**Hand-over after the visit to an assembly plant**

The plant pushes parts about by hand. It wants a low, driverless battery vehicle that follows the magnetic tape on its floor and either runs under a wheeled cart and tows it, or carries a box on its back. Routes are one-way loops, so it need not reverse under power. We plan 60 a year.

- **Carts (existing):** 280 mm clear underneath, 600 mm between the wheels. The heaviest is 400 kg and takes 180 N to roll and 360 N to start. Its catch closes to a 20 mm square round an upright pin, 285 to 305 mm above the floor, with room for the pin up to 330 mm. A floor cam opens it.
- **Box:** 600 x 400 mm, 200 kg.
- **Speed:** 40 m/min or more. With a cart it must stop within 0.6 m.
- **People:** it must stop for anyone in its path, and that stop may not depend on software.
- **Size and mass:** 1,100 mm long at most; 80 kg ready to run, for the workshop hoist.
- **Floor:** dry, dusty concrete indoors, joints of 4 mm, bends of 1 m radius. Box routes have 2% slopes; cart routes are level.
- **Power:** 24 V, about 500 W, two hours between charges.
- **Breakdown:** one person must be able to push a dead vehicle away with 150 N or less.
- **Controls:** 22 mm operators to IEC 60947-5-1, which the plant stocks.
- **Cost:** 6,500 euros to build.

We are a mid-sized builder of handling equipment. We machine, mould small plastics, weld, form sheet, paint and assemble. Regional firms supply castings, forgings, extrusions, rubber, springs, circuit boards and heat treatment, and the usual catalogues supply drives and controls.

# The design

**What the cart and the box ask**

1. **The cart sets the pull.** I expect about 91.5 kg of vehicle. Gaining 0.3 m/s² with the cart takes 180 + 491.5 x 0.3 = 327 N, and starting takes 360 N. The box on a 2% slope needs only about 200 N. Two bought 200 W gearmotors at 30:1 each give 0.64 x 30 x 0.8 = 15 Nm at 100 rpm. On 150 mm wheels that is 400 N together and 47 m/min; the 22 Nm peak gives 587 N.

**Fitting it under a cart**

2. **Two fixed drive wheels steer by their speeds.** A single steered wheel would carry its gearmotor round with it. This one reaches 400 mm ahead of its axle, so at the 26° that a 1 m bend asks it would sweep some 350 mm across the middle, where the batteries must go. It would also add a slewing drive to the cost. The wheels stand 450 apart; over the end screws the vehicle is 511 wide.

3. **The batteries stand end to end between the motors.** Side by side they need 258 mm, but the gear cases leave 212. A well of 150 x 482, open through the deck, takes two 12 V, 36 Ah blocks. Lead-acid weighs 22 kg; I took it for its price, but it can't stay. The deck top is at 235; the carrying straps arch to 270, still under the cart, and a box presses them and the raised plug handle down to deck level.

4. **The hitch is a fixed 16 mm square post.** It leaves 2 mm a side in the catch and reaches 312. A retracting post would need a drive, and the cam already frees the cart. It stands 92 behind the drive axle, so a sideways pull has a short lever on the steering, and the box fits ahead of it. At 590 N the bending stress above the foot is 590 x 56 / (16³/6) = 48 MPa.

**Keeping the drive wheels down**

5. **The front castors share a rocker.** On a stiff frame, a joint under one castor would unload a drive wheel. The beam rocks on a 16 mm pin in two bronze bushes until an 8 mm rubber buffer meets the shelf at 1.96°, a 10.6 mm step across 310 mm. At 1,170 N per castor in braking, bush pressure is 2,340 / (2 x 16 x 16) = 4.6 MPa. The castors are rated at 200 kg each.

6. **The price of the rocker is roll.** The drive wheels alone resist it. With the box as far forward and sideways as the deck allows, the lighter one still carries 572 − 1,962 x 45/450 = 376 N at steady speed.

7. **Tail wheels catch a rearing vehicle.** Empty, about 554 N stands on the drive wheels. The pull at 297 mm height adds 0.62 of itself over the 479 mm wheelbase, so 360 N needs a friction of 360 / (554 + 223) = 0.46. Near 555 N the nose lifts, and two fixed castors 16 mm off the floor stop it at 4°.

8. **Each gearmotor hangs under an 8 mm plate on two gussets.** With the box just ahead of the hitch and 45 mm off centre, a wheel carries 989 N. The outer 6005 bearing sees 989 x 107/62 = 1.7 kN, against a static rating of about 6 kN. A turned C45 hub passes the torque through a 6 mm key: braking, 1 x 30 / 0.8 = 37.5 Nm puts 3,750 N on 2.5 x 26 mm, 58 MPa.

**A welded frame without press tools**

9. **The frame is laser-cut sheet, tube and bar, welded.** Pressings or castings would need tools that 60 a year cannot repay. Most parts are S235; the bulkhead, rocker beam and end washers are S355. Well sides, cheeks and motor plates each serve left and right.

10. **The deck is 6 mm aluminium 5052.** It weighs about 5.9 kg. Steel of half the thickness would weigh 8.7 kg and be about 0.4 times as stiff.

**A nose that comes off and still takes a blow**

11. **The nose slides on from the front.** The welded frame holds only ±2 mm, so the hood clears each post by 2 and each stay by 2.5. Shims fill the sides, and two jack screws lift the flange to deck level.

12. **The blow bypasses the hood.** Hitting a wall with the box aboard releases 89 J. Spread evenly over 16 mm that is about 5.5 kN, the load I size for; the hollow edge has only 9 mm of free travel, so the true peak is above 89 / 0.009 = 9.9 kN. The softer edge below must lower it, and be tested. Thrust screws in the aluminium bumper bar pass half to each 5 mm stay, in line with the well's sides. At its arch a stay sees 2,750/100 + 2,750 x 11.5/333 = 122 MPa, if the shelf lip takes none; at 9.9 kN it is 220, close to yield.

**Seeing, stopping and wiring**

13. **Seven Hall sensors, 15 mm apart, read the tape** from an aluminium case 22 above the floor.

14. **The stop is hard-wired.** An infrared sensor with a 0.7 m stop zone, the bumper edge, the mushroom button and both brake-release switches act on a safety relay. It drops two contactors in series, and spring brakes close. Ahead of a cart the control board picks a short zone of 0.15 m, and the same line caps the drivers' speed without software. Pulling out both brake levers frees the vehicle for pushing.

15. **Cables cross no moving joint.** They run in clips along the well. Each kind of drive plug has its own nose, so none fits another kind's socket. The hood's leads hang in one slack loop and end in one 26-pole plug.

**Making**

- Sheet and plate: laser-cut and folded; holes close to bends drilled afterwards.
- Posts, rails, members and bumper bar: sawn and drilled.
- Pivot block and guide case: milled. Pivot pin and hubs: turned.
- Frame: welded in a jig, then tapped and powder-coated.
- Bought: gearmotors, drivers, wheels, castors, batteries, switchgear, sensors, tower light and signs.

**Assembly and service**

1. Press in nuts, weld and coat the frame. Fit pad, spacers, clips and grommets.
2. Slide in the rocker and bolt on the castors.
3. Fit drivers, tail wheels, gearmotors, then drive wheels.
4. Fit main switch, breakers and gauge at the rear, then the electrics plate, built on the bench.
5. Hang the guide sensor; its screws stay reachable through the cheek vents.
6. Slide on the hood, level, shim and screw it, set the thrust screws and plug it in.
7. Fit rear panel, deck, signs and hitch; lower in the batteries.

**Check against the brief**

- Under the carts: met on a straight, 270 of 280 over the straps, post apart; 511 of 600 wide.
- Catch: met, 2 mm play a side, tip at 312.
- Cart pull: met by the motors, 400 N rated and 587 peak against 360 and some 20 for the vehicle's own rolling. Grip on a dusty floor: to be tested; 0.46, or about 0.5 at 80 kg, leaves little margin; softer tyres if it slips.
- Box of 200 kg: met on wheel and castor loads at steady speed, 989 N and under 1,170 N of 1,962; braking with a tall box is to be tested.
- Speed: met, 47 m/min.
- Stop with cart: estimated 0.48 m, to be tested.
- Stop without software: met in the relay circuit, but missed if the control board's program picks the short zone at full speed; detection of people, over a cart's full width too, to be tested. A hard-wired speed monitor must block the short zone whenever the vehicle is too fast to stop within it; the mounting rail is full, so its place has to be found.
- Length: met, 986.
- Mass: missed, about 91.5 kg; with the batteries out, 69.5 kg suits the hoist. A lithium iron phosphate battery, some 14 kg for the run time below, brings 83.5 kg, if one fits the well below deck level; the frame must lose the rest, and what edge and monitor add. Starting a cart then asks a friction of about 0.5.
- Joints: met, 10.6 mm under a castor. A drive wheel and the opposite castor both on 4 mm edges ask 1.25° of the rocker, and 0.25° more where the frame is welded 2 mm out across the wheels: 1.5° of the 1.96° it has. Buffers 10 mm high would stop it at 0.98°. Slope: met, 200 N of 400.
- Bends: the axle follows a 792 mm radius, both wheels driving forward; to be tested. With a cart: not shown. At 4° between the two, the nose reaches the line of its wheels (813 x sin 4° + 242 = 299 of 300 mm); the plant must say where they stand, and the nose may have to narrow.
- Dust: not shown; the control board lies bare behind open vents and needs a coating, the drivers' fans filters.
- 24 V, 500 W: met on nominal currents, 21 A x 24 V = 504 W.
- Two hours: missed at a constant 500 W. The gauge ends the round at 30% of charge, so 864 Wh x 0.7 allows 302 W on average, less at a fast discharge; to be tested. It takes 1,000 / 0.7 = 1,430 Wh, and a gauge that counts charge, since the new battery's voltage hardly falls until it is nearly empty.
- Pushing: about 80 N estimated when empty, to be tested. With the box up a slope, some 80 + 38 + 57 = 175 N misses, and a hitched cart asks 360 N: how both come off first is a question for the plant.
- 22 mm operators: met, five in 22.3 mm holes with the key notch.
- Cost: not costed; to be added up against 6,500 euros before release. No press tools, no slewing drive and shared left and right parts serve it; the new battery and speed monitor add to it.

Trade-off I accept: all guards look forward, so it never backs under power. Still open: about 63 kg on the rear edge of the empty vehicle lifts the nose, and some 40 kg on a front corner lifts a drive wheel. People will step there: the buffers catch the corner at 1.96°, and the tail wheels the rear at 4°. Set lower, these would touch at joints and slopes and take load off the drive wheels, so a red sign on each corner of the deck forbids stepping there. Whether people can be kept off has yet to be asked. The thin bumper is only the last guard: a full-speed hit on its very end, or with a heavy cart in tow, exceeds what bar and post are sized for. A deeper, softer edge must use the 114 mm of length still free; its force has to be tested, and both stop zones grow with it.

**Open points:** the model that follows lacks these changes.

- Release waits for: speed monitor, softer edge, battery with its gauge, lighter frame, dust protection, costing and the plant's answers.

design.py (build123d, millimetres) builds the pieces and their assembly, and ends with product, the parts list, where each made piece names the folder of its shop programs. Its other words: bodies: what moves as one, the first standing still; joins: how the copies of a body hold; joints: a tree, each at 0 in the pose drawn; holds_by: the pair that keeps a setting, or hand, or load; stops: copies that meet at the end of a range; couples: gears, screws, belts and cables; followers: pushed along until they touch; rolls: how it runs on the floor; cables: drawn only; order: each copy with the way it comes from, and how far; show: about six seconds of the product at work; along: threaded on before the wire is fixed; carries: the load of its use; yearly: how many are made in a year; spec: the ratings, loads, sizes and flows of such a product; drives: what moves each axis; tools: tool points with their payload; unit: two parts of one bought reducer or screw. Part 1 of 4:

FILE: design.py
"""Low-profile tape-guided vehicle: two driven wheels, two castors on a rocker, two tail wheels, a hitch post on the deck.

x runs to the vehicle's left, y from the front panel to the rear, z up from the floor.
"""

import math

from build123d import *


# Stock
SHEET, SHEET_R = 2, 1.6  # panels, and their inner bend radius
STOUT, STOUT_R = 3, 3  # battery well, gussets and electrics plate
SHELF_T, SHELF_R = 5, 5  # the shelf that carries the rocker, and the bumper stays
HEAVY, HEAVY_R = 6, 8  # rocker fork, hitch foot, hood lugs and end washers
PLATE = 8  # motor plates
FOLD = SHEET + SHEET_R  # what a bend takes from a panel's outer size
CLEAR = {3: 3.4, 4: 4.5, 5: 5.5, 6: 6.6, 8: 9}  # clearance holes, ISO 273
COARSE = {6: 7, 8: 10}  # its coarse series, for screws that go into a weldment
PITCH = {3: 0.5, 4: 0.7, 5: 0.8, 6: 1, 8: 1.25}
CLINCH = {4: (5.4, 7.9, 2), 5: (6.4, 8.7, 2), 6: (8.7, 11, 4)}  # self-clinching nuts: hole, body, height
WASHER = {4: (4.3, 9, 0.8), 5: (5.3, 10, 1), 6: (6.4, 12, 1.6)}  # ISO 7089: bore, outside, thickness
LOCK_6, LOCK_8, LOCK_WIDE = (6.5, 10.8, 1.8), (8.7, 13.5, 2.5), (8.7, 16.6, 2.5)  # pairs of wedge-lock washers, DIN 25201-4
BUTTON_HEAD = {4: (7.6, 2.2, 2.5), 5: (9.5, 2.75, 3), 6: (10.5, 3.3, 4)}  # ISO 7380: across, high, socket
CAP_HEAD = {4: (7, 3), 6: (10, 5), 8: (13, 6)}  # ISO 4762: across, socket
HEXAGON_HEAD, THIN_NUT = {4: (7, 2.8), 8: (13, 5.3)}, 4  # ISO 4017: across flats, high; height of ISO 4035 M8
TIGHT = 0.04  # interference of plastic parts that are pushed together
SIDES = (1, -1)  # left, right

# Deck and hood
DECK_W, DECK_L, DECK_T, DECK_Z = 490, 900, 6, 235
SIGN_D, SIGN_T, SIGN_X, SIGN_Y = 100, 0.3, 170, (52, 810)  # signs against stepping, clear of a box that stands just ahead of the hitch
OVERHANG = 3
FRAME_Z = DECK_Z - DECK_T
BODY_X, BODY_L = DECK_W / 2 - OVERHANG, DECK_L - 2 * OVERHANG
FRAME_X, FRAME_END = BODY_X - SHEET, BODY_L - SHEET
BOX_L, BOX_Z, SKIRT_Z = 204, 29, 185
HOOD_SCREW_Z = (194, 218)
NOSE_SCREW, NOSE_HOLE = (88, 32), 5.5
SEAM = 0.5  # between a skirt and the cheek
HOOD_FLANGE = 44
VENT_D, VENT_Y, VENT_Z, VENT_PITCH, VENT_RISE, VENT_COUNT = 14, 46, 108, 38, 20, 4
WINDOW_W, WINDOW_Z = 80, (86, 140)
BUTTON_X, BUTTON_Z = (-200, -142), (210, 160)
START_AT, STOP_AT, MUSHROOM_AT, RESET_AT = [(x, z) for z in BUTTON_Z for x in BUTTON_X]
LAMP_AT, LAMP_D, LAMP_HOLE = (133, BUTTON_Z[0]), 12, 12.2
GROMMET_HOLE, GROMMET_BORE, GROMMET_D = 20, 15, 25
NOSE_GROMMET, HOOD_CLIP_X, HOOD_CLIP_Y, STUD_D, STUD_L = (160, 42), (30, -40), 17, 5, 12

# The welded frame holds +-2, so the hood clears it all round: shims centre it, two jack screws lift it to the deck, two thrust screws back the bumper bar.
HOOD_PLAY, HOOD_SLOT, STAY_PLAY = 2, 10, 2.5  # beside each cheek and the rear panel; height of the cheeks' screw holes; round each stay
SHIM_T, SHIM_L, SHIM_H, SHIM_COUNT = 1, 24, 40, 2  # as many on each side as the frame asks for
LUG_W, LUG_L, LUG_Z, JACK_Y, JACK_L, JACK_KEY_HOLE = 24, 20, 77, 13, 16, 8
THRUST_L, THRUST_OUT = 20, 6.5  # the screw's length, and how much of it stands out of the bar

# Welded frame
POST_L, POST_W, POST_R, POST_H, POST_OFFSET, POST_TAP = 25, 20, 2, FRAME_Z - SKIRT_Z, 5, 13
FRONT_POST, REAR_POST = (FRAME_X - HOOD_PLAY - POST_W / 2, 203.5), (FRAME_X - POST_L / 2, FRAME_END - POST_W / 2)
TUBE_H, TUBE_W, TUBE_WALL, TUBE_R, TUBE_VENT = 40, 20, 2, 3, 4
RAIL_X, RAIL_Z = FRAME_X - TUBE_W, FRAME_Z - TUBE_H  # the rails' inner face and underside
RAIL_FROM, RAIL_TO = FRONT_POST[1] + POST_L / 2, FRAME_END - POST_W
ANGLE, ANGLE_T, FRONT_MEMBER_X, REAR_MEMBER_X = 40, 6, FRONT_POST[0] - POST_W / 2, REAR_POST[0] - POST_L / 2
MIDDLE_Y, MIDDLE_ROW, REAR_ROW, ROW_X = 710, 724, REAR_POST[1], (-191, -82, 82, 191)
BULKHEAD_Y, BULKHEAD_X = BOX_L - SHEET, FRAME_X - 2
SHELF_X, SHELF_Y, SHELF_Z, SHELF_LIP, SHELF_SIDE = 228, 57, 127, 32, (156, 222)
SHELF_VENT_X, SHELF_VENT = 166, (84, 80)
STAY_X, STAY_Z = 75.5, (44, 62)  # in line with the well's sides
STAY_SEAT_Y, STAY_SEAT_Z = (7, 26), 72  # the step on which a jack screw stands
STAY_ARCH, STAY_HEAD, STAY_TIP = 52, 21, (8, 3)  # underside over the guide sensor, width at the shelf's lip, lead-in

# Battery well
WELL_W, WELL_L, WELL_Y = 150, 482, (RAIL_FROM + MIDDLE_Y) / 2
WELL_X, WELL_SCREW_X, WELL_SCREW_PITCH = WELL_W / 2 + STOUT, 88, 208
WELL_FLANGE_X, WELL_Z, WELL_END_Z, TRAY_Z = 100, 23, 135, 26
TRAY_HOLE, TRAY_HOLE_PITCH, TRAY_HOLE_COUNT = 40, 64, (2, 7)  # lighten the floor under the pad
PAD_L, PAD_W, PAD_T, PAD_R = 476, 146, 3, 3
SPACER_H, SPACER_T, SPACER_RAMP, SPACER_LAND = 60, 10, 40, 0.5
SPACER_SECTION = ((0, 0), (SPACER_T, 0), (SPACER_T, SPACER_H - SPACER_RAMP), (SPACER_LAND, SPACER_H), (0, SPACER_H))
BATTERY_L, BATTERY_W, BATTERY_H = 238, 129, 175
BATTERY_Z = TRAY_Z + STOUT + PAD_T
BATTERY_TOP, BATTERY_Y = BATTERY_Z + BATTERY_H, [WELL_Y + way * (BATTERY_L + 1) / 2 for way in (-1, 1)]
POLE_X, POLE_Y, POLE_D, POLE_H, BOOT = 30, 81, 13, 18, (36, 34, 27)  # the boots end 1 under the deck's face
STRAP_W, STRAP_T, STRAP_ARCH = 22, 1.5, ((113, 0), (100, 26), (58, 53), (0, 63))
QUICK_X, QUICK_Y, QUICK_W, QUICK_L, QUICK_H = -45, 388, 52, 52, 24
HANDLE_PIVOT, HANDLE_PIN, HANDLE_T, HANDLE_PLAY, HANDLE_LIFT = (-44, 15), 5, 3, 0.2, 17  # folded down, the plug's handle ends 1 under the deck's face
GAP_X, GAP_Z = -70, (166, 147.5)  # the battery leads run forward beside the front battery
RELIEF_HOLE, RELIEF_FLATS, RELIEF_CORD = 11.1, 10, 6  # strain relief bushing in the bulkhead

# Hitch
HITCH, HITCH_R, HITCH_EDGE, HITCH_Z = 16, 1.5, 1, 312
FOOT_L, FOOT_W, FOOT_SCREW_X, FOOT_PLAY = 76, 30, 25, 0.4
LOAD_Y = 405  # the middle of a 600 x 400 box that stands just ahead of the hitch

# Ledge, bumper and what stands on the ledge
LEDGE_X, LEDGE_L, LEDGE_Z, LEDGE_END_Z, LEDGE_LIP = 241, 64, 79, 31, 14
LEDGE_RELIEF_Z, LEDGE_RELIEF_D = 72, 4
LEDGE_BACK, LEDGE_FIX_Z, LEDGE_FIX_X = 24, 64, (-200, -100, 100, 200)
BAR_SCREW_X, BAR_Y = (-212, -76, 76, 212), -52
BAR_L, BAR_T, BAR_H, BAR_TAP = 470, 16, 40, 15
STAY_NOSE = BAR_Y + BAR_T / 2 + THRUST_OUT + HEXAGON_HEAD[8][1]
BUMPER_L, BUMPER_D, BUMPER_H, BUMPER_Z, BUMPER_CAP = 484, 25, 29, 50.5, 3
CARRIER_SCREW_X, BUMPER_LEAD_X, BUMPER_LEAD_HOLE = (-180, -45, 45, 180), NOSE_GROMMET[0], 6
EYE_W, EYE_H, EYE_L, EYE_BEZEL, EYE_TILT, EYE_AT = 76, 42, 65, 13, 11, (0, -56, 103)
EYE_SCREWS, EYE_TAP = ((29, 6), (46, 12)), 10  # on the sensor's side: in the slot, and the pivot
CRADLE_Y, CRADLE_H, CRADLE_SCREW_X, CRADLE_SWING = (-40, -2), 38, 22, 32
CRADLE_PLAY = 0.4  # on each side of the sensor, for the coat and the bends; its screws draw the ears in
TOWER_AT, TOWER_D, TOWER_GASKET, TOWER_BASE, TOWER_TIER, TOWER_CAP = (75, -24), 40, 1.5, 40, 34, 9
TOWER_FIX_R, TOWER_TAP, TOWER_LEAD_HOLE, TOWER_WALL, TOWER_SPIGOT = 14, 12, 12, 2.5, 3
TOWER_TOP = TOWER_BASE + 2 * TOWER_TIER
TOWER_COLUMN = TOWER_TOP - TOWER_SPIGOT - 1

# Buttons, for the 22 mm hole of IEC 60947-5-1
BARREL_D, BARREL_HOLE, BARREL_NOTCH = 22, 22.3, (3.2, 24.1)
BEZEL_D, BEZEL_H, CAP_D, BUTTON_TRAVEL, BLOCK_DEPTH = 30, 13, 24, 4, 52
MUSHROOM_D, MUSHROOM_RISE = 40, 34

# Drive wheels and hubs
AXLE_Y, WHEEL_D, WHEEL_W, WHEEL_X, RIM_D, CROWN_W = 632, 150, 40, 225, 110, 24
AXLE_Z = WHEEL_D / 2
SHAFT_D, SHAFT_SEAT, KEY_B, KEY_L, KEY_SUNK, KEY_WAY = 20, 25, 6, 32, 3.5, 2.8  # key DIN 6885
HUB_D, HUB_PLAY, HUB_FLANGE_D, HUB_PCD, HUB_EDGE = 32, 0.04, 68, 50, 0.5
HUB_Z = (-25, -20, -12, 14)  # from the wheel's middle: nose, both faces of the flange, outer end
END_WASHER_D, END_WASHER_T = 32, HEAVY

# Gearmotors; the gear case is measured from the wheel's axis, the motor from the case's front face
MOTOR_X, MOTOR_Z, MOTOR_D, MOTOR_TOP = 146, 85, 80, 50
MOTOR_GROOVES, MOTOR_BOSS_AT, MOTOR_BOSS = ((3, 1), (37, 2.5), (42, 2.5)), (35, 46), (12, 14)  # each groove's height and width
CASE_Y, CASE_Z, CASE_X, CASE_SPLIT, BOSS_D, BOSS_X = (-62, 68), (-42, 99), 40, 28, 96, 51
MOTOR_Y = AXLE_Y + CASE_Y[0]
FLANGE_Y, FRAME_Y, SEAM_Y = -14, -125, -186
COVER, COVER_R, COVER_WALL, BULGE_R, BULGE_X = 96, 10, 2, 37, 22
COVER_ROWS = ((SEAM_Y, 96), (-210, 96), (-230, 98), (-260, 107), (-290, 118), (-315, 127), (-338, 132))  # y, width
COUNTER, ROOM_X = (-32, 24), -22  # countershaft's axis, inner wall of the gear room
HYPOID_RATIO, HELICAL_RATIO = 7.5, 4
OUTPUT_BEARING, COUNTER_BEARING, ROTOR_BEARING = (25, 47, 12), (10, 26, 8), (15, 35, 11)  # 6005, 6000, 6202
OUTPUT_SEAL, INPUT_SEAL = (25, 40, 7), (15, 26, 4)
STATOR_Y, STATOR_D, MAGNET_D, BRAKE_Y, ENCODER_Y = (-96, -40), 70, 40, -165, -200
LEVER_Y, LEVER_T, LEVER_W, LEVER_GRIP, LEVER_SWING = -158, 3, 10, (60, 84), 30  # hand release of the brake
RELEASE_X, RELEASE_Y, RELEASE_H, RELEASE_PLUG_L = (-36, -10), (-8, 20), 18, 16  # its switch, from the lever: outward, forward
PLUNGER_D, PLUNGER_L, PLUNGER_TRAVEL = 5, 15, 3
RELEASE_Z = MOTOR_Z + COVER / 2 + RELEASE_H / 2
MOTOR_SOCKETS, MOTOR_SOCKET_Y, MOTOR_SOCKET_Z = {"motor": 10, "encoder": -10}, -108, 54
MOUNT_X, MOUNT_Y, MOUNT_PILOT, MOUNT_HOLE, MOUNT_TAP = (-26, 16), (-40, 48), 40, 40.5, 19
MOUNT_AT = (sum(MOUNT_X) / 2, sum(MOUNT_Y) / 2)
MOUNT_Z = AXLE_Z + CASE_Z[1]
MOTOR_PLATE_X, MOTOR_PLATE_Y = (100, 238), (572, 702)
GUSSET_Y, GUSSET_Z = (577, 697), 222

# Motor drivers behind the wheels
TRAY_Y, TRAY_X, TRAY_FLOOR_Z = 825, 224, 24
DRIVER_W, DRIVER_L, DRIVER_X, DRIVER_Z, DRIVER_SINK, DRIVER_SEAM = 112, 98, 157, (44, 188), 62, 98
DRIVER_Y = TRAY_Y - DRIVER_L / 2
FAN_Y, FAN_Z, FAN_D, FAN_HOLES = -8, 149, 74, 71.5
DRIVER_SCREW_X, DRIVER_SCREW_Z = 25, (112, 172)
DRIVER_SOCKETS, DRIVER_SOCKET_Z = {"motor": -36, "encoder": -12, "signal": 12, "supply": 36}, 78
HAND_HOLE_X, HAND_HOLE_Z, HAND_GAP_Y = 90, (45, 105), -20

# Plugs. Each nose is longer or wider than any other socket of the drive, so none can be swapped.
NOSES = {"release": (11, 14), "motor": (13, 12), "supply": (15, 10), "signal": (17, 8), "encoder": (19, 6), "hood": (26, 14)}
PLUG_DEPTH, PLUG_W, PLUG_H, PLUG_HEEL, PLUG_TAIL, HOOD_PLUG_H = 10, 16, 13, 11, 19, 10

# Service panel: the back of the driver tray, reached from behind the vehicle
SWITCH_Z, BREAKER_X, GAUGE_X, SERVICE_Z = 155, (-76, -54, -32), 56, 122  # main, drive and control breaker
BREAKER, BREAKER_STUD, BREAKER_LUG = (19, 51, 40), (17, 12), (11, 3)  # studs: off the middle, length; lug: off the middle, its hole
BUSHING_D, BUSHING_HOLE, BUSHING_L = 12, 12.2, 9.5  # M12 x 1
GAUGE_D, GAUGE_HOLE, GAUGE_DEPTH, GAUGE_TERMINALS = 52, 52.4, 40, (24, 16)

# Tail wheels. They catch the tail when a stuck cart or a load far back lifts the nose, and never touch in running:
# 4.2 of squash and 2 of wear on the tyres bring them 9.2 lower, which leaves 6.8 for a 5 mm step or the foot of a 2% slope (4.5).
TAIL_GAP, TAIL_W, TAIL_L, TAIL_LEAN = 16, 68, 64, 40  # the bracket's inner leg leans away, which gives the punch room
TAIL_D, TAIL_TREAD, TAIL_H, TAIL_PLATE, TAIL_HOLES, TAIL_SHEET, TAIL_HUB, TAIL_AXLE = 50, 18, 69, 60, 43, 2, 22, 6
TAIL_Y, TAIL_Z = TRAY_Y + SHEET + TAIL_L / 2, TAIL_GAP + TAIL_H

# Rocker and castors
CASTOR_X, CASTOR_Y, CASTOR_H, CASTOR_D, CASTOR_W, CASTOR_TRAIL = 155, 128, 100, 80, 40, 25
CASTOR_PLATE, CASTOR_HOLES, CASTOR_SHEET = (100, 85), (80, 60), 4  # top plate of EN 12532
CASTOR_RACE, CASTOR_RACE_H, CASTOR_HUB, CASTOR_AXLE = 64, 9, 45, 10
BEAM_W, BEAM_T, BEAM_PAD, BEAM_HOLE = 76, 10, (104, 86), 50  # a pad for each castor, open over its king pin
PIVOT_Z, PIVOT_D, PIVOT_PLAY = 84, 16, 0.04
BLOCK_W, BLOCK_H, BLOCK_SCREWS, BLOCK_TAP, BLOCK_EDGE = 60, 32, (42, 50), 15, 0.5
BUSH_D, BUSH_L, BUSH_FLANGE_D, BUSH_FLANGE, BUSH_TIGHT = 22, 16, 28, 3, 0.045  # s7 in H7
FORK_W, FORK_END, FORK_SCREWS, FORK_PLAY = 80, 20, (50, 36), 0.8
FORK_Y, FORK_Z = BEAM_W / 2 + BUSH_FLANGE + FORK_PLAY / 2 + HEAVY, SHELF_Z - SHELF_T  # half its outer span, its top
BUFFER_X, BUFFER_D, BUFFER_H, BUFFER_PLATE, BUFFER_STUD = 105, 25, 8, 1.5, 8
BEAM_ARM = (CASTOR_H + BEAM_T + BUFFER_H - PIVOT_Z, BUFFER_X + BUFFER_D / 2)
ROCK = math.degrees(math.asin((FORK_Z - PIVOT_Z) / math.hypot(*BEAM_ARM)) - math.atan2(*BEAM_ARM))  # until a buffer meets the shelf: a 10 mm step under one castor
PIN_HEAD_D, PIN_HEAD, PIN_GRIP, PIN_L, PIN_EDGE = 39, 5, 2 * FORK_Y + FORK_PLAY, 100, 1
PIN_SCREW_X = 14  # a screw through the head keeps the pin from turning in the fork
CIRCLIP_D, CIRCLIP_SLOT = 15.2, 1.1  # groove for DIN 471 16 x 1

# Guide sensor
GUIDE_L, GUIDE_W, GUIDE_H, GUIDE_Y, GUIDE_Z, GUIDE_SCREW_X = 250, 32, 16, 21, 22, 119
GUIDE_POCKET, GUIDE_WELL_L, GUIDE_CORNER, GUIDE_STEP, GUIDE_FLOOR = (224, 26), 196, 4.5, 6, 3
GUIDE_BOARD, GUIDE_BOARD_SCREW_X, GUIDE_PLUG_X = (220, 22), 104, 76
BOARD_T, BOARD_R, BOARD_HOLE = 1.6, 3, 3.2
HALL_PITCH, HALL_COUNT, MARKER_X = 15, 7, (-75, -90)
HANGER_L, HANGER_Z, HANGER_EAR, HANGER_PLAY, HANGER_SLOT, HANGER_WINDOW = 256, 120, 16, 0.3, 14, (38, 12)
HANGER_SCREWS = [(VENT_Y, VENT_Z - row * VENT_RISE) for row in (0, 2)]  # a driver reaches them through the cheeks' foremost vents
HANGER_X = STAY_X + SHELF_T / 2 + HANGER_PLAY  # the ears' inner faces

# Electrics plate
PANEL_SIZE, PANEL_Y, PANEL_SCREWS, PANEL_LIFT = (432, 126), 127, (416, 112), 10
PANEL_Z = SHELF_Z + PANEL_LIFT + STOUT
UPSTAND_X, UPSTAND_W, UPSTAND_Z, UPSTAND_R = 169, 40, 214, 4  # carries the safety relay, which lies on its side under the deck
UPSTAND_Y = PANEL_Y + PANEL_SIZE[1] / 2 - STOUT
DIN_L, DIN_W, DIN_H, DIN_AT, DIN_SCREW_X = 220, 35, 7.5, (1, 112), 90  # top-hat rail, EN 60715
RELAY_RAIL_L, RELAY_RAIL_Z, RELAY_SCREW_PITCH = 60, 182, 44
DEVICE_L, DEVICE_SHOULDER, DEVICE_H, DEVICE_TIERS = 80, 42, 62, (15, 33)
HOOD_X, MINUS_X, PLUS_X, CONTACTOR_X, CONVERTER_X = -86, -59, -35, (44.5, -0.5), 85  # side by side between two end stops
HOOD_SOCKET_W, TERMINALS_H = 30, DEVICE_SHOULDER + 3
RELAY_SIZE, RELAY_Z, RELAY_WAY, RELAY_TIERS, END_STOP = (22.5, 99, 114.5), 191, 7.2, (70, 85), (8, 46, 28)
HORN_X, HORN_D, HORN_H, HORN_EARS = 175, 44, 30, 58
BOARD, BOARD_X, BOARD_SCREWS, BOARD_POST, BOARD_POST_D = 100, -160, 90, 10, 4.2
BOARD_Z = PANEL_Z - STOUT + BOARD_POST
SOCKETS = {"hood": (4, -42), "guide": (42, -18), "supply": (43, 31), "relay": (42, 19), "horn": (42, 8), "right": (-17, 42), "left": (17, 42),
           "service": (-42, 24), "gauge": (-42, -16)}

# Harness along the well
LOOM_X, LOOM_Z, CLIP_Z, CLIP_PITCH = 104, 158, 155, 320
CLIP_D, CLIP_W, CLIP_T, CLIP_REACH = 20, 12, 1.4, 18
CLIP_X, CLIP_LEGS = WELL_X + CLIP_T + CLIP_D / 2, 2 * CLIP_T + 0.2
LANES = {"plus": (2.3, 7), "minus": (-2.3, 7), "signal": (4.4, 2.4), "feed": (-4.4, 2.4), "gauge": (0, 3.4), "controls": (0, 0.8), "release": (3, -2),
         "motor": (3.5, -4.6), "encoder": (-4, -5.5)}
HOOD_LANES = {"bumper": (1, 0), "eye": (1, -6.5), "tower": (5, -2.5), "lamp plus": (4, 2.5), "lamp minus": (4, 5.5)}
RELEASE_RUN = (192.5, 220)  # the release switches' leads: y behind the electrics plate, z over the safety relay
LOOP_Y, LOOP_Z = 52, (128, 218)  # the slack with which the hood is drawn forward until a hand reaches its plug

UP, DOWN = (Align.CENTER, Align.CENTER, Align.MIN), (Align.CENTER, Align.CENTER, Align.MAX)
FRONT, REAR, LEFT, RIGHT, ABOVE, BELOW = (0, -1, 0), (0, 1, 0), (1, 0, 0), (-1, 0, 0), (0, 0, 1), (0, 0, -1)


def grid(pitch_x, pitch_y, x=0, y=0):
    """The four corners of a screw pattern."""
    return [(x + i * pitch_x / 2, y + j * pitch_y / 2) for i in SIDES for j in (-1, 1)]


def ring_of(radius, count, start=0):
    return [(radius * math.cos(a), radius * math.sin(a)) for a in (math.radians(start + k * 360 / count) for k in range(count))]


def facing(point, way, across=None):
    """The place at point whose z points that way."""
    return Plane(point, across or (LEFT if way[0] == 0 else ABOVE), way).location


def on_eye(y, z):
    """Where a point of the tilted obstacle sensor lies, seen from the side."""
    tilt = math.radians(EYE_TILT)
    return EYE_AT[1] + y * math.cos(tilt) + z * math.sin(tilt), EYE_AT[2] - y * math.sin(tilt) + z * math.cos(tilt)


DECK_SCREWS = [
    *[(side * FRONT_POST[0], FRONT_POST[1] + POST_OFFSET) for side in SIDES],
    *[(side * (REAR_POST[0] + POST_OFFSET), REAR_ROW) for side in SIDES],
    *[(side * WELL_SCREW_X, WELL_Y + k * WELL_SCREW_PITCH) for side in SIDES for k in (-1, 0, 1)],
    *[(x, y) for y in (MIDDLE_ROW, REAR_ROW) for x in ROW_X],
]
FOOT_SCREWS = [(side * FOOT_SCREW_X, MIDDLE_ROW) for side in SIDES]
DRIVER_SCREWS = [(side * DRIVER_X + way * DRIVER_SCREW_X, z) for side in SIDES for way in SIDES for z in DRIVER_SCREW_Z]
BULKHEAD_GROMMETS = [(x, LOOM_Z) for x in (LOOM_X, -LOOM_X)]
CASTOR_SCREWS = [spot for side in SIDES for spot in grid(*CASTOR_HOLES, side * CASTOR_X)]
RAIL_SCREWS = [(DIN_AT[0] + side * DIN_SCREW_X, DIN_AT[1]) for side in SIDES]
RELAY_SCREWS = [(UPSTAND_X, RELAY_RAIL_Z + side * RELAY_SCREW_PITCH / 2) for side in SIDES]
TAIL_SCREWS = [spot for side in SIDES for spot in grid(TAIL_HOLES, TAIL_HOLES, side * DRIVER_X, TAIL_Y)]
BUFFERS = [(side * BUFFER_X, 0) for side in SIDES]
HORN_SCREWS = [(HORN_X, PANEL_Y + side * HORN_EARS / 2) for side in SIDES]
CRADLE_SCREWS = [(side * CRADLE_SCREW_X, sum(CRADLE_Y) / 2) for side in SIDES]
BOARD_HOLES, GUIDE_BOARD_HOLES = grid(BOARD_SCREWS, BOARD_SCREWS), [(side * GUIDE_BOARD_SCREW_X, 0) for side in SIDES]
CLIP_Y = [WELL_Y + way * CLIP_PITCH / 2 for way in (-1, 1)]
JACKS = [(side * STAY_X, JACK_Y) for side in SIDES]


# Sketches that several pieces share


def folded(corners, thickness=SHEET, radius=SHEET_R):
    """The section of a bent sheet whose middle runs through the corners."""
    with BuildSketch() as section:
        with BuildLine():
            FilletPolyline(*corners, radius=radius + thickness / 2)
        trace(line_width=thickness)
    return section.sketch


def outline(*corners):
    with BuildSketch() as shape:
        with BuildLine():
            Polyline(*corners, close=True)
        make_face()
    return shape.sketch


def span(across, along, radius=0):
    """A rectangle from one limit to the other in both directions."""
    with BuildSketch() as shape:
        with Locations((sum(across) / 2, sum(along) / 2)):
            Rectangle(abs(across[1] - across[0]), abs(along[1] - along[0]))
        if radius:
            fillet(shape.vertices(), radius)
    return shape.sketch


def button_hole():
    """22.3 with the key notch of IEC 60947-5-1."""
    with BuildSketch() as hole:
        Circle(BARREL_HOLE / 2)
        Rectangle(BARREL_NOTCH[0], BARREL_NOTCH[1] - BARREL_HOLE / 2, align=(Align.CENTER, Align.MAX))
    return hole.sketch


def two_flats(d, across):
    with BuildSketch() as shape:
        Circle(d / 2)
        Rectangle(2 * d, across, mode=Mode.INTERSECT)
    return shape.sketch


def plug_nose(kind, tight=0):
    """A plug's nose and its socket; the cut corner is the key."""
    x, y = ((size + tight) / 2 for size in NOSES[kind])
    return outline((-x, -y), (x, -y), (x, y - 3), (x - 3, y), (-x, y))


def stay_slots():
    with BuildSketch() as slots:
        with GridLocations(2 * STAY_X, 0, 2, 1):
            add(span((-SHELF_T / 2 - STAY_PLAY, SHELF_T / 2 + STAY_PLAY), (STAY_Z[0] - STAY_PLAY, STAY_Z[1] + STAY_PLAY)))
    return slots.sketch


# Deck, hitch and hood


def make_deck():
    with BuildPart() as deck:
        with BuildSketch():
            with Locations((0, BODY_L / 2)):
                RectangleRounded(DECK_W, DECK_L, 1.5)
            with Locations((0, WELL_Y)):
                RectangleRounded(WELL_W, WELL_L, 3, mode=Mode.SUBTRACT)
            for spots, hole in ((DECK_SCREWS, COARSE[6]), (FOOT_SCREWS, COARSE[8]), ([NOSE_SCREW], NOSE_HOLE)):
                with Locations(*spots):
                    Circle(hole / 2, mode=Mode.SUBTRACT)
        extrude(amount=DECK_T)
    return deck.part


def make_step_sign():
    """Stuck on each corner of the deck, where a person's weight would lift the nose or a drive wheel."""
    with BuildPart() as sign:
        Cylinder(SIGN_D / 2, SIGN_T, align=UP)
    return sign.part


def make_hitch_foot():
    with BuildPart() as foot:
        with BuildSketch():
            RectangleRounded(FOOT_L, FOOT_W, 6)
            Rectangle(HITCH + FOOT_PLAY, HITCH + FOOT_PLAY, mode=Mode.SUBTRACT)  # locates the post for welding
            with GridLocations(2 * FOOT_SCREW_X, 0, 2, 1):
                Circle(CLEAR[8] / 2, mode=Mode.SUBTRACT)
        extrude(amount=HEAVY)
    return foot.part


def make_hitch_post():
    with BuildPart() as post:
        with BuildSketch():
            RectangleRounded(HITCH, HITCH, HITCH_R)
        extrude(amount=HITCH_Z - DECK_Z)
        chamfer(post.edges().group_by(Axis.Z)[-1], HITCH_EDGE)  # leads into the cart's catch
    return post.part


def make_front_panel():
    with BuildPart() as panel:
        mid, top = SHEET / 2, FRAME_Z - SHEET / 2
        extrude(Plane.YZ * folded([(mid, BOX_Z), (mid, top), (HOOD_FLANGE, top)]), FRAME_X, both=True)
        with BuildSketch(Plane.XZ):
            add(span((-WINDOW_W / 2, WINDOW_W / 2), WINDOW_Z, 1))
            with Locations(START_AT, STOP_AT, MUSHROOM_AT, RESET_AT):
                add(button_hole())
            with Locations(LAMP_AT):
                Circle(LAMP_HOLE / 2)
            with Locations(NOSE_GROMMET):  # this and the screw holes lie behind the ledge
                Circle(GROMMET_HOLE / 2)
            with Locations(*[(x, LEDGE_FIX_Z) for x in LEDGE_FIX_X]):
                Circle(CLEAR[5] / 2)
            add(stay_slots())  # the hood slides on over the bumper stays from the front
        extrude(amount=-SHEET, mode=Mode.SUBTRACT)
        with Locations((*NOSE_SCREW, FRAME_Z)):
            Hole(CLINCH[4][0] / 2, SHEET)
        with Locations(*[(x, HOOD_CLIP_Y + CLIP_REACH, FRAME_Z) for x in HOOD_CLIP_X]):
            Hole(STUD_D / 2, SHEET)
        with Locations(*[(x, y, FRAME_Z) for x, y in JACKS]):  # a long key reaches the jack screws
            Hole(JACK_KEY_HOLE / 2, SHEET)
    return panel.part


def make_hood_lug():
    """Welded inside the front panel; its jack screw stands on a bumper stay."""
    with BuildPart() as lug:
        with BuildSketch() as blank:
            add(span((-LUG_W / 2, LUG_W / 2), (SHEET, SHEET + LUG_L)))
            fillet(blank.vertices().group_by(Axis.Y)[-1], 3)
            with Locations((0, JACK_Y)):
                Circle(8 / 2, mode=Mode.SUBTRACT)
        extrude(amount=HEAVY)
    return lug.part


def make_hood_shim():
    """Pushed in from the front between cheek and corner post; its slots pass the loosened screws."""
    with BuildPart() as shim:
        with BuildSketch():
            add(span((BOX_L - SHIM_L, BOX_L), [sum(HOOD_SCREW_Z) / 2 + way * SHIM_H / 2 for way in SIDES], 1))
            for z in HOOD_SCREW_Z:
                add(SlotCenterPoint((BOX_L, z), (FRONT_POST[1] - POST_OFFSET, z), COARSE[6], mode=Mode.PRIVATE), mode=Mode.SUBTRACT)
        extrude(amount=SHIM_T / 2, both=True)
    return shim.part


def make_side_panel():
    """A cheek of the hood, drawn as seen from the left."""
    with BuildPart() as panel:
        with BuildSketch() as blank:
            add(span((0, BOX_L), (BOX_Z, FRAME_Z)))
            fillet(blank.vertices().group_by(Axis.X)[-1].sort_by(Axis.Y)[0], SHEET)
            with Locations(*[(VENT_Y + (k + row % 2 / 2) * VENT_PITCH, VENT_Z - row * VENT_RISE) for row in range(VENT_COUNT) for k in range(VENT_COUNT)]):
                Circle(VENT_D / 2, mode=Mode.SUBTRACT)
            with Locations(*[(FRONT_POST[1] - POST_OFFSET, z) for z in HOOD_SCREW_Z]):
                SlotOverall(HOOD_SLOT, COARSE[6], rotation=90, mode=Mode.SUBTRACT)
        extrude(amount=SHEET / 2, both=True)
    return panel.part


def make_skirt():
    with BuildPart() as skirt:
        extrude(span((BOX_L + SEAM, BODY_L), (SKIRT_Z, FRAME_Z)), SHEET / 2, both=True)
    return skirt.part


def make_rear_panel():
    with BuildPart() as panel:
        with BuildSketch():
            add(span((HOOD_PLAY - FRAME_X, FRAME_X - HOOD_PLAY), (SKIRT_Z, FRAME_Z)))
            with Locations(*[(side * (REAR_POST[0] - POST_OFFSET), z) for side in SIDES for z in HOOD_SCREW_Z]):
                Circle(COARSE[6] / 2, mode=Mode.SUBTRACT)
        extrude(amount=SHEET)
    return panel.part


def make_ledge():
    with BuildPart() as ledge:
        mid, top = SHEET / 2, LEDGE_Z - SHEET / 2
        lips = folded([(mid - LEDGE_L, LEDGE_Z - LEDGE_LIP), (mid - LEDGE_L, top), (-mid, top), (-mid, LEDGE_Z - LEDGE_BACK)])
        extrude(Plane.YZ * lips, LEDGE_X - FOLD, both=True)
        ends = folded([(mid - LEDGE_X, LEDGE_END_Z), (mid - LEDGE_X, top), (LEDGE_X - mid, top), (LEDGE_X - mid, LEDGE_END_Z)])
        extrude(Plane.XZ.offset(LEDGE_L / 2) * ends, LEDGE_L / 2 - FOLD, both=True)
        for side in SIDES:  # the end flanges close over both lips
            extrude(Plane.YZ.offset(side * (LEDGE_X - mid)) * span((-LEDGE_L, 0), (LEDGE_END_Z, LEDGE_Z - FOLD)), mid, both=True)
        fillet(ledge.edges().filter_by(Axis.X).group_by(Axis.Z)[0], SHEET)
        with Locations(*[facing((side * LEDGE_X, -LEDGE_L, LEDGE_RELIEF_Z), (side, 0, 0)) for side in SIDES]):
            Hole(LEDGE_RELIEF_D / 2, SHEET)  # relief at each front corner
        extrude(Plane.XZ * stay_slots(), SHEET, dir=FRONT, mode=Mode.SUBTRACT)
        with Locations((0, 0, LEDGE_Z)):
            with Locations(*[(x, BAR_Y) for x in BAR_SCREW_X]):
                Hole(CLEAR[6] / 2, SHEET)
            with Locations(*CRADLE_SCREWS):
                Hole(CLINCH[4][0] / 2, SHEET)
            with Locations(TOWER_AT):
                Hole(TOWER_LEAD_HOLE / 2, SHEET)
                with PolarLocations(TOWER_FIX_R, 3):
                    Hole(CLEAR[3] / 2, SHEET)
        with Locations(*[facing((x, 0, LEDGE_FIX_Z), REAR) for x in LEDGE_FIX_X]):
            Hole(CLINCH[5][0] / 2, SHEET)
    return ledge.part


def make_bumper_bar():
    with BuildPart() as bar:
        Box(BAR_L, BAR_T, BAR_H, align=DOWN)
        with Locations(*[(x, 0) for x in BAR_SCREW_X]):
            Hole(6 / 2, BAR_TAP)
        with Locations(facing((0, 0, BUMPER_Z - LEDGE_Z + SHEET), REAR)):
            with Locations(*[(x, 0) for x in CARRIER_SCREW_X]):
                Cylinder(CLEAR[4] / 2, BAR_T, mode=Mode.SUBTRACT)
            with Locations((BUMPER_LEAD_X, 0)):
                Cylinder(BUMPER_LEAD_HOLE / 2, BAR_T, mode=Mode.SUBTRACT)
            with GridLocations(2 * STAY_X, 0, 2, 1):  # thrust screws
                Cylinder(8 / 2, BAR_T, mode=Mode.SUBTRACT)
    return bar.part


def make_sensor_bracket():
    with BuildPart() as bracket:
        side, mid = (EYE_W + SHEET) / 2 + CRADLE_PLAY, SHEET / 2
        section = folded([(-side, CRADLE_H), (-side, mid), (side, mid), (side, CRADLE_H)])
        extrude(Plane.XZ.offset(-sum(CRADLE_Y) / 2) * section, (CRADLE_Y[1] - CRADLE_Y[0]) / 2, both=True)
        fillet(bracket.edges().filter_by(Axis.X).group_by(Axis.Z)[-1], SHEET)
        with Locations(*CRADLE_SCREWS):
            Hole(CLEAR[4] / 2)
        slot, pivot = (Vector(on_eye(*spot)) - Vector(0, LEDGE_Z) for spot in EYE_SCREWS)
        arm = slot - pivot
        swing = Edge.make_circle(arm.length, Plane(pivot), *(math.degrees(math.atan2(arm.Y, arm.X)) + way * CRADLE_SWING / 2 for way in (-1, 1)))
        with BuildSketch(Plane.YZ):  # the sensor tilts about the rear screw and is clamped by the front one
            SlotArc(swing, CLEAR[4])
            with Locations(pivot):
                Circle(CLEAR[4] / 2)
        extrude(amount=EYE_W, both=True, mode=Mode.SUBTRACT)
    return bracket.part


# Welded frame


def make_corner_post():
    with BuildPart() as post:
        with BuildSketch():
            RectangleRounded(POST_L, POST_W, POST_R)  # the bar's round edges lead the cheeks on
        extrude(amount=-POST_H)
        with Locations((POST_OFFSET, 0)):
            Hole(6 / 2, POST_TAP)
        with Locations(*[facing((-POST_OFFSET, 0, z - FRAME_Z), REAR) for z in HOOD_SCREW_Z]):
            Hole(6 / 2)
    return post.part


def frame_tube(length):
    with BuildPart() as tube:
        with BuildSketch(Plane.YZ):
            RectangleRounded(TUBE_W, TUBE_H, TUBE_R)
            RectangleRounded(TUBE_W - 2 * TUBE_WALL, TUBE_H - 2 * TUBE_WALL, TUBE_R - TUBE_WALL, mode=Mode.SUBTRACT)
        extrude(amount=length / 2, both=True)
        Cylinder(TUBE_VENT / 2, TUBE_H, align=DOWN, mode=Mode.SUBTRACT)  # lets the air out in welding
    return tube.part


def make_side_rail():
    return frame_tube(RAIL_TO - RAIL_FROM)


def make_front_member():
    return frame_tube(2 * FRONT_MEMBER_X)


def make_middle_member():
    """A solid bar, deep enough for the threads of the hitch."""
    with BuildPart() as member:
        Box(2 * RAIL_X, POST_L, POST_W, align=(Align.CENTER, Align.MIN, Align.MAX))
        for size, row in ((6, ROW_X), (8, [x for x, _ in FOOT_SCREWS])):
            with Locations(*[(x, MIDDLE_ROW - MIDDLE_Y) for x in row]):
                Hole(size / 2)
    return member.part


def make_rear_member():
    with BuildPart() as member:
        section = outline((0, 0), (ANGLE, 0), (ANGLE, ANGLE_T), (ANGLE_T, ANGLE_T), (ANGLE_T, ANGLE), (0, ANGLE))
        extrude(Plane.YZ * section, REAR_MEMBER_X, both=True)
        with Locations(*[facing((x, 0, FRAME_END - REAR_ROW), FRONT) for x in ROW_X]):
            Hole(6 / 2)
    return member.part


def make_well_side():
    with BuildPart() as side:
        wall, top = WELL_X - STOUT / 2, FRAME_Z - STOUT / 2
        extrude(Plane.XZ * folded([(wall, WELL_Z), (wall, top), (WELL_FLANGE_X, top)], STOUT, STOUT_R), MIDDLE_Y - WELL_Y, both=True)
        nose = WELL_Y - BOX_L  # reaches the bulkhead; there is one at each end, so that the piece fits either side
        extrude(Plane.YZ.offset(wall) * span((-nose, nose), (WELL_Z, WELL_END_Z)), STOUT / 2, both=True)
        with Locations((WELL_SCREW_X, 0, FRAME_Z)):
            with GridLocations(0, WELL_SCREW_PITCH, 1, 3):
                Hole(CLINCH[6][0] / 2, STOUT)
        with Locations(*[facing((WELL_X, y - WELL_Y, CLIP_Z - CLIP_REACH), LEFT) for y in CLIP_Y]):
            Hole(CLINCH[5][0] / 2, STOUT)
    return side.part


def make_battery_tray():
    """Floor and ends of the well; the battery leads pass over the front end."""
    with BuildPart() as tray:
        end, floor = (WELL_L + STOUT) / 2, TRAY_Z + STOUT / 2
        extrude(Plane.YZ * folded([(-end, WELL_END_Z), (-end, floor), (end, floor), (end, WELL_END_Z)], STOUT, STOUT_R), WELL_W / 2, both=True)
        with Locations((0, 0, TRAY_Z + STOUT)):
            with GridLocations(TRAY_HOLE_PITCH, TRAY_HOLE_PITCH, *TRAY_HOLE_COUNT):
                Hole(TRAY_HOLE / 2)
    return tray.part


def make_battery_pad():
    with BuildPart() as pad:
        with BuildSketch():
            RectangleRounded(PAD_L, PAD_W, PAD_R)
        extrude(amount=PAD_T)
    return pad.part


def make_battery_spacer():
    """A rubber strip whose ramp steers a battery into its place from anywhere in the deck's opening."""
    with BuildPart() as spacer:
        extrude(Plane.YZ * outline(*SPACER_SECTION), PAD_L / 2, both=True)
    return spacer.part


def make_gusset():
    with BuildPart() as gusset:
        foot, toe = MOUNT_Z + PLATE, MOTOR_PLATE_X[1]
        section = outline((WELL_X, foot), (toe, foot), (toe, RAIL_Z), (RAIL_X, RAIL_Z), (RAIL_X, GUSSET_Z), (WELL_X, GUSSET_Z))
        extrude(section, STOUT / 2, both=True)
    return gusset.part


def make_motor_plate():
    with BuildPart() as plate:
        with BuildSketch():
            add(span(MOTOR_PLATE_X, MOTOR_PLATE_Y, 3))
            with Locations((MOTOR_X, AXLE_Y)):
                with Locations(*[(x, y) for x in MOUNT_X for y in MOUNT_Y]):
                    Circle(CLEAR[8] / 2, mode=Mode.SUBTRACT)
                with Locations(MOUNT_AT):  # takes the gear case's pilot
                    Circle(MOUNT_HOLE / 2, mode=Mode.SUBTRACT)
        extrude(amount=PLATE / 2, both=True)
    return plate.part


def make_bulkhead():
    with BuildPart() as bulkhead:
        with BuildSketch():
            add(span((-BULKHEAD_X, BULKHEAD_X), (BOX_Z, SKIRT_Z), 2))
            add(span((-FRONT_MEMBER_X, FRONT_MEMBER_X), (BOX_Z, RAIL_Z)))
            with Locations(*BULKHEAD_GROMMETS):
                Circle(GROMMET_HOLE / 2, mode=Mode.SUBTRACT)
            with Locations(*[(GAP_X, z) for z in GAP_Z]):
                add(two_flats(RELIEF_HOLE, RELIEF_FLATS), mode=Mode.SUBTRACT)
        extrude(amount=SHEET)
    return bulkhead.part


def make_shelf():
    with BuildPart() as shelf:
        mid, fold, post = SHELF_T / 2, SHELF_T + SHELF_R, FRONT_POST[1] - POST_L / 2
        level, side, start, root = SHELF_Z - mid, SHELF_X - mid, SHELF_Y + fold, SHELF_Z + SHELF_R
        tray = folded([(-side, SHELF_SIDE[0]), (-side, level), (side, level), (side, SHELF_SIDE[0])], SHELF_T, SHELF_R)
        extrude(Plane.XZ.offset(-start) * tray, BULKHEAD_Y - start, dir=REAR)
        lip = folded([(SHELF_Y + mid, SHELF_Z - SHELF_LIP), (SHELF_Y + mid, level), (BULKHEAD_Y, level)], SHELF_T, SHELF_R)
        extrude(Plane.YZ * lip, SHELF_X - fold, both=True)
        web = outline((start, root), (BULKHEAD_Y, root), (BULKHEAD_Y, SKIRT_Z), (post, SKIRT_Z), (post, SHELF_SIDE[1]), (post - 20, SHELF_SIDE[1]), (start, SHELF_SIDE[0]))
        for way in SIDES:  # webs that hang the shelf on the corner posts
            extrude(Plane.YZ.offset(way * side) * web, mid, both=True)
        with Locations((0, 0, SHELF_Z)):
            with Locations(*grid(*FORK_SCREWS, 0, CASTOR_Y)):
                Hole(CLEAR[6] / 2, SHELF_T)
            with Locations(*grid(*PANEL_SCREWS, 0, PANEL_Y)):
                Hole(4 / 2, SHELF_T)
        with BuildSketch(Plane.XY.offset(SHELF_Z)):  # air rises through these to the electrics
            with Locations(*[(way * SHELF_VENT_X, CASTOR_Y) for way in SIDES]):
                RectangleRounded(*SHELF_VENT, 15)
        extrude(amount=-SHELF_T, mode=Mode.SUBTRACT)
    return shelf.part


def make_bumper_stay():
    """Takes a blow from the bumper bar to the well's side, and carries the hood and the guide sensor; drawn as seen from the left."""
    (low, high), nose, lip, top = STAY_Z, STAY_NOSE, SHELF_Z - SHELF_LIP, SHELF_Z - SHELF_T - SHELF_R
    (run, rise), ramp, heel = STAY_TIP, STAY_ARCH - STAY_Z[0], SHELF_Y + SHELF_T
    with BuildPart() as stay:
        with BuildSketch():
            add(outline(
                (nose, low + rise), (nose + run, low), (SHEET, low), (SHEET + ramp, STAY_ARCH), (heel, STAY_ARCH), (heel + ramp, low), (BULKHEAD_Y, low),
                (BULKHEAD_Y, high), (heel + ramp, high), (heel, lip), (SHELF_Y, lip), (SHELF_Y, top), (SHELF_Y - STAY_HEAD, top),
                (STAY_SEAT_Y[1], STAY_SEAT_Z), (STAY_SEAT_Y[0], STAY_SEAT_Z), (SHEET + STAY_PLAY, high), (nose + run, high), (nose, high - rise)))
            with Locations(*HANGER_SCREWS):
                Circle(5 / 2, mode=Mode.SUBTRACT)
        extrude(amount=SHELF_T / 2, both=True)
    return stay.part


def make_tail_bracket():
    """A channel between the driver tray and the rear member; the driver's screws are reached through its open back."""
    with BuildPart() as bracket:
        leg, floor, top = TAIL_W / 2, SHEET / 2, FRAME_Z - ANGLE - TAIL_Z
        short = SHEET / 2 * math.sin(math.atan2(TAIL_LEAN, top))  # the leaning leg meets the member with its edge
        extrude(Plane.XZ * folded([(-leg - TAIL_LEAN, top - short), (-leg, floor), (leg, floor), (leg, top)]), TAIL_L / 2, both=True)
        with GridLocations(TAIL_HOLES, TAIL_HOLES, 2, 2):
            Hole(CLINCH[6][0] / 2)
    return bracket.part


def make_driver_tray():
    with BuildPart() as tray:
        mid = SHEET / 2
        floor, top = TRAY_FLOOR_Z + mid, FRAME_Z - mid
        extrude(Plane.YZ * folded([(-DRIVER_L, floor), (mid, floor), (mid, top), (FRAME_END - ANGLE - TRAY_Y, top)]), TRAY_X, both=True)
        for side in SIDES:  # notches for the side rails
            extrude(Plane.XZ * span((side * RAIL_X, side * FRAME_X), (RAIL_Z, DECK_Z)), ANGLE, both=True, mode=Mode.SUBTRACT)
        with BuildSketch(Plane.XZ):
            with Locations(*DRIVER_SCREWS):
                Circle(CLEAR[5] / 2)
            with Locations((0, SWITCH_Z)):
                add(button_hole())
            with Locations(*[(x, SWITCH_Z) for x in BREAKER_X], (0, SERVICE_Z)):
                Circle(BUSHING_HOLE / 2)
            with Locations(*[(x, SWITCH_Z - BREAKER_LUG[0]) for x in BREAKER_X]):
                Circle(BREAKER_LUG[1] / 2)
            with Locations((GAUGE_X, SWITCH_Z)):
                Circle(GAUGE_HOLE / 2)
            add(span((-HAND_HOLE_X, HAND_HOLE_X), HAND_HOLE_Z, 10))  # a hand reaches the drivers' plugs from behind and below
        extrude(amount=-SHEET, mode=Mode.SUBTRACT)
        extrude(Plane.XY.offset(TRAY_FLOOR_Z) * span((-HAND_HOLE_X, HAND_HOLE_X), (-2 * DRIVER_L, HAND_GAP_Y), 10), SHEET, dir=ABOVE, mode=Mode.SUBTRACT)
        fillet(tray.edges().filter_by(Axis.Z).group_by(Axis.Y)[0], 5)
    return tray.part


# Rocker


def make_rocker_fork():
    with BuildPart() as fork:
        leg, top = FORK_Y - HEAVY / 2, FORK_Z - PIVOT_Z - HEAVY / 2
        extrude(Plane.YZ * folded([(-leg, -FORK_END), (-leg, top), (leg, top), (leg, -FORK_END)], HEAVY, HEAVY_R), FORK_W / 2, both=True)
        fillet(fork.edges().filter_by(Axis.Y).group_by(Axis.Z)[0], 10)
        with Locations(facing((0, -FORK_Y, 0), FRONT)):
            CounterSinkHole(PIVOT_D / 2, PIVOT_D / 2 + BLOCK_EDGE, counter_sink_angle=90)  # H7, both legs in line
        with Locations(facing((PIN_SCREW_X, -FORK_Y, 0), FRONT)):
            Hole(4 / 2, HEAVY)
        with Locations(*grid(*FORK_SCREWS)):
            Hole(6 / 2)
    return fork.part


def make_rocker_beam():
    with BuildPart() as beam:
        with BuildSketch():
            Rectangle(2 * CASTOR_X, BEAM_W)
            with GridLocations(2 * CASTOR_X, 0, 2, 1):
                RectangleRounded(*BEAM_PAD, 6)
                Circle(BEAM_HOLE / 2, mode=Mode.SUBTRACT)
            with Locations(*CASTOR_SCREWS):
                Circle(8 / 2, mode=Mode.SUBTRACT)
            with Locations(*BUFFERS):
                Circle(6 / 2, mode=Mode.SUBTRACT)
            with Locations(*grid(*BLOCK_SCREWS)):
                Circle(CLEAR[6] / 2, mode=Mode.SUBTRACT)
        extrude(amount=BEAM_T)
    return beam.part

def make_buffer_plate():
    with BuildPart() as plate:
        Cylinder(BUFFER_D / 2, BUFFER_PLATE, align=UP)
        Cylinder(6 / 2, BUFFER_STUD, align=DOWN)
        chamfer(plate.edges().sort_by(Axis.Z)[0], 0.6)
    return plate.part


def make_buffer_rubber():
    with BuildPart() as rubber:
        with Locations((0, 0, BUFFER_PLATE)):
            Cylinder(BUFFER_D / 2, BUFFER_H - BUFFER_PLATE, align=UP)
    return rubber.part


def make_pivot_block():
    with BuildPart() as block:
        Box(BLOCK_W, BEAM_W, BLOCK_H)
        with Locations(facing((0, 0, 0), REAR)):
            Hole(BUSH_D / 2)  # H7, for the bushes
        chamfer(block.edges().filter_by(GeomType.CIRCLE), BLOCK_EDGE)
        with Locations(*[(x, y, BLOCK_H / 2) for x, y in grid(*BLOCK_SCREWS)]):
            Hole(6 / 2, BLOCK_TAP)
    return block.part


def make_pivot_pin():
    with BuildPart() as pin:
        Cylinder((PIVOT_D - PIVOT_PLAY) / 2, PIN_L, align=UP)
        Cylinder(PIN_HEAD_D / 2, PIN_HEAD, align=DOWN)
        rims = pin.edges().filter_by(GeomType.CIRCLE).sort_by(Axis.Z)
        chamfer([rims[0], rims[-1]], PIN_EDGE)
        revolve(Plane.XZ * span((CIRCLIP_D / 2, PIVOT_D), (PIN_GRIP, PIN_GRIP + CIRCLIP_SLOT)), mode=Mode.SUBTRACT)
        with Locations((PIN_SCREW_X, 0)):
            Hole(CLEAR[4] / 2, PIN_HEAD)
    return pin.part


def make_pivot_bush():
    with BuildPart() as bush:
        with Locations((0, 0, BUSH_FLANGE)):
            Cylinder((BUSH_D + BUSH_TIGHT) / 2, BUSH_L, align=DOWN)
        Cylinder(BUSH_FLANGE_D / 2, BUSH_FLANGE, align=UP)
        Hole(PIVOT_D / 2)
        rims = bush.edges().filter_by(GeomType.CIRCLE).group_by(Axis.Z)
        chamfer(rims[0] + rims[-1], 0.4)
    return bush.part


def make_circlip():
    inner, lug, gap, wide = CIRCLIP_D / 2, 3.7, 3.3, 3.4
    with BuildPart() as ring:
        with BuildSketch():
            with Locations((0, 0.4)):
                Circle(inner + 1.8)
            with Locations(*[(side * (gap + wide) / 2, -0.6 * inner) for side in SIDES]):
                Rectangle(wide, inner + lug, align=(Align.CENTER, Align.MAX))
            Circle(inner + lug, mode=Mode.INTERSECT)
            Circle(inner, mode=Mode.SUBTRACT)
            Rectangle(gap, inner + 2 * lug, align=(Align.CENTER, Align.MAX), mode=Mode.SUBTRACT)
            with Locations(*[(side * (gap + wide) / 2, -9) for side in SIDES]):
                Circle(0.85, mode=Mode.SUBTRACT)  # for the pliers
        extrude(amount=1)
    return ring.part


def make_castor_plate():
    floor = 2 * CASTOR_SHEET + CASTOR_RACE_H
    with BuildPart() as plate:
        with BuildSketch():
            RectangleRounded(*CASTOR_PLATE, 6)
            with GridLocations(*CASTOR_HOLES, 2, 2):
                Circle(CLEAR[8] / 2, mode=Mode.SUBTRACT)
        extrude(amount=-CASTOR_SHEET)
        with Locations((0, 0, -CASTOR_SHEET)):  # upper ball race
            Cone(0.46 * CASTOR_RACE, 0.36 * CASTOR_RACE, 0.45 * CASTOR_RACE_H, align=DOWN)
        Cylinder(CASTOR_AXLE / 2 + 1, floor + 0.2, align=DOWN)  # king pin, riveted under the fork
        with Locations((0, 0, -floor - 0.2)):
            Cone(0.6 * CASTOR_AXLE, 0.8 * CASTOR_AXLE + 1, 0.3 * CASTOR_AXLE, align=DOWN)
    return plate.part


def make_castor_fork():
    top, axle = -CASTOR_SHEET - CASTOR_RACE_H, CASTOR_D / 2 - CASTOR_H
    with BuildPart() as fork:
        leg, crown = (CASTOR_HUB + CASTOR_SHEET) / 2, top - CASTOR_SHEET / 2
        extrude(Plane.YZ * folded([(-leg, -CASTOR_H), (-leg, crown), (leg, crown), (leg, -CASTOR_H)], CASTOR_SHEET, 4), CASTOR_D, both=True)
        with BuildSketch(Plane.XZ):
            with Locations((-CASTOR_TRAIL, axle)):
                Circle(1.3 * CASTOR_AXLE)
            with Locations((0, top - CASTOR_RACE_H / 2)):
                Rectangle(CASTOR_RACE, CASTOR_RACE_H)
            make_hull()
        extrude(amount=CASTOR_D, both=True, mode=Mode.INTERSECT)
        with Locations((0, 0, top)):  # lower ball race
            Cone(CASTOR_RACE / 2, 0.46 * CASTOR_RACE, CASTOR_RACE_H / 2, align=UP)
            Cylinder(CASTOR_AXLE / 2 + 1.1, 3 * CASTOR_RACE_H, mode=Mode.SUBTRACT)
        with Locations(facing((-CASTOR_TRAIL, 0, axle), REAR)):
            Cylinder(CASTOR_AXLE / 2, CASTOR_HUB + 2 * CASTOR_SHEET)
        for side in SIDES:  # bolt head and nut
            with BuildSketch(Plane((-CASTOR_TRAIL, side * (CASTOR_HUB / 2 + CASTOR_SHEET), axle), LEFT, (0, side, 0))):
                RegularPolygon(0.8 * CASTOR_AXLE, 6, major_radius=False)
            extrude(amount=0.6 * CASTOR_AXLE)
    return fork.part


def make_castor_wheel():
    with BuildPart() as wheel:
        axle = facing((-CASTOR_TRAIL, 0, CASTOR_D / 2 - CASTOR_H), REAR)
        with Locations(axle):
            Cylinder(CASTOR_D / 2, CASTOR_W)
        fillet(wheel.edges().filter_by(GeomType.CIRCLE), 4)
        with Locations(axle):
            with Locations(*[(0, 0, side * CASTOR_W / 2) for side in SIDES]):
                Cylinder(0.38 * CASTOR_D, 0.06 * CASTOR_W, mode=Mode.SUBTRACT)  # the rim lies in from the tread
                Cylinder(0.33 * CASTOR_D, 0.6 * CASTOR_W, mode=Mode.SUBTRACT)
            Cylinder(0.9 * CASTOR_AXLE + 2, CASTOR_HUB - 0.4)
            Hole(CASTOR_AXLE / 2 + 0.1)
    return wheel.part


def make_tail_fork():
    axle = TAIL_D / 2 - TAIL_H
    with BuildPart() as fork:
        with BuildSketch():
            RectangleRounded(TAIL_PLATE, TAIL_PLATE, 0.08 * TAIL_PLATE)
            with PolarLocations(TAIL_HOLES / math.sqrt(2), 4, 45):
                SlotCenterToCenter(7, 6.4, mode=Mode.SUBTRACT)
        extrude(amount=-TAIL_SHEET)
        for side in SIDES:
            with BuildSketch(Plane.XZ.offset(side * (TAIL_HUB + TAIL_SHEET) / 2)):
                with Locations((0, -TAIL_SHEET / 2)):
                    Rectangle(0.56 * TAIL_PLATE, TAIL_SHEET)
                with Locations((0, axle)):
                    Circle(1.3 * TAIL_AXLE)
                make_hull()
            extrude(amount=TAIL_SHEET / 2, both=True)
            with BuildSketch(Plane((0, side * (TAIL_HUB / 2 + TAIL_SHEET), axle), LEFT, (0, side, 0))):  # bolt head and nut
                RegularPolygon(0.8 * TAIL_AXLE, 6, major_radius=False)
            extrude(amount=0.6 * TAIL_AXLE)
        with Locations(facing((0, 0, axle), REAR)):
            Cylinder(TAIL_AXLE / 2, TAIL_HUB)
    return fork.part


def make_tail_wheel():
    with BuildPart() as wheel:
        axle = facing((0, 0, TAIL_D / 2 - TAIL_H), REAR)
        with Locations(axle):
            Cylinder(TAIL_D / 2, TAIL_TREAD)
        fillet(wheel.edges().filter_by(GeomType.CIRCLE), 0.22 * TAIL_TREAD)
        with Locations(axle):
            with Locations(*[(0, 0, side * TAIL_TREAD / 2) for side in SIDES]):
                Cylinder(0.37 * TAIL_D, 0.6 * TAIL_TREAD, mode=Mode.SUBTRACT)  # the web lies in from the tread
            Cylinder(1.15 * TAIL_AXLE, TAIL_HUB - 0.4)
            Hole(TAIL_AXLE / 2 + 0.1)
    return wheel.part


# Drive wheels; z runs outward from the wheel's middle


def make_tyre():
    with BuildPart() as tyre:
        with BuildSketch(Plane.XZ) as section:
            add(outline((RIM_D / 2, -WHEEL_W / 2), (WHEEL_D / 2, -CROWN_W / 2 - 2), (WHEEL_D / 2, CROWN_W / 2 + 2), (RIM_D / 2, WHEEL_W / 2)))
            fillet(section.vertices().group_by(Axis.X)[-1], 3)
        revolve()
    return tyre.part


def make_wheel_centre():
    rim, lip, half, seat, dish, boss = RIM_D / 2, RIM_D / 2 - 4, WHEEL_W / 2, HUB_Z[2], 10, HUB_Z[3] - 0.5
    with BuildPart() as centre:
        revolve(Plane.XZ * outline(
            (HUB_D / 2, seat), (HUB_FLANGE_D / 2, seat), (HUB_FLANGE_D / 2 + 1, 5), (lip - 2, 5), (lip, -half), (rim, -half),
            (rim, half), (lip, half), (lip - 3, dish), (HUB_D / 2 + 7, dish), (HUB_D / 2 + 5, boss), (HUB_D / 2, boss)))
        with BuildSketch(Plane.XY.offset(dish)):  # ribs in the dish
            with PolarLocations((lip + HUB_D / 2 + 3) / 2, 3, 15):
                Rectangle(lip - HUB_D / 2 - 3, 5)
        extrude(amount=boss - dish)
        with Locations(*[facing((x, y, seat), BELOW) for x, y in ring_of(HUB_PCD / 2, 4, 45)]):
            Hole(6 / 2, 15)
    return centre.part


def make_wheel_hub():
    nose, back, seat, end = HUB_Z
    with BuildPart() as hub:
        with Locations((0, 0, nose)):
            Cylinder((HUB_D - HUB_PLAY) / 2, end - nose, align=UP)
        with Locations((0, 0, back)):
            Cylinder(HUB_FLANGE_D / 2, seat - back, align=UP)
        Hole(SHAFT_D / 2)  # H7
        rims = hub.edges().filter_by(GeomType.CIRCLE)
        chamfer(rims.group_by(Axis.Z)[0] + rims.group_by(Axis.Z)[-1] + rims.group_by(SortBy.RADIUS)[-1], HUB_EDGE)
        extrude(span((0, SHAFT_D / 2 + KEY_WAY), (-KEY_B / 2, KEY_B / 2)), WHEEL_W, both=True, mode=Mode.SUBTRACT)
        with PolarLocations(HUB_PCD / 2, 4, 45):
            Hole(CLEAR[6] / 2)
    return hub.part


def make_end_washer():
    with BuildPart() as washer:
        Cylinder(END_WASHER_D / 2, END_WASHER_T, align=UP)
        Hole(CLEAR[8] / 2)
    return washer.part
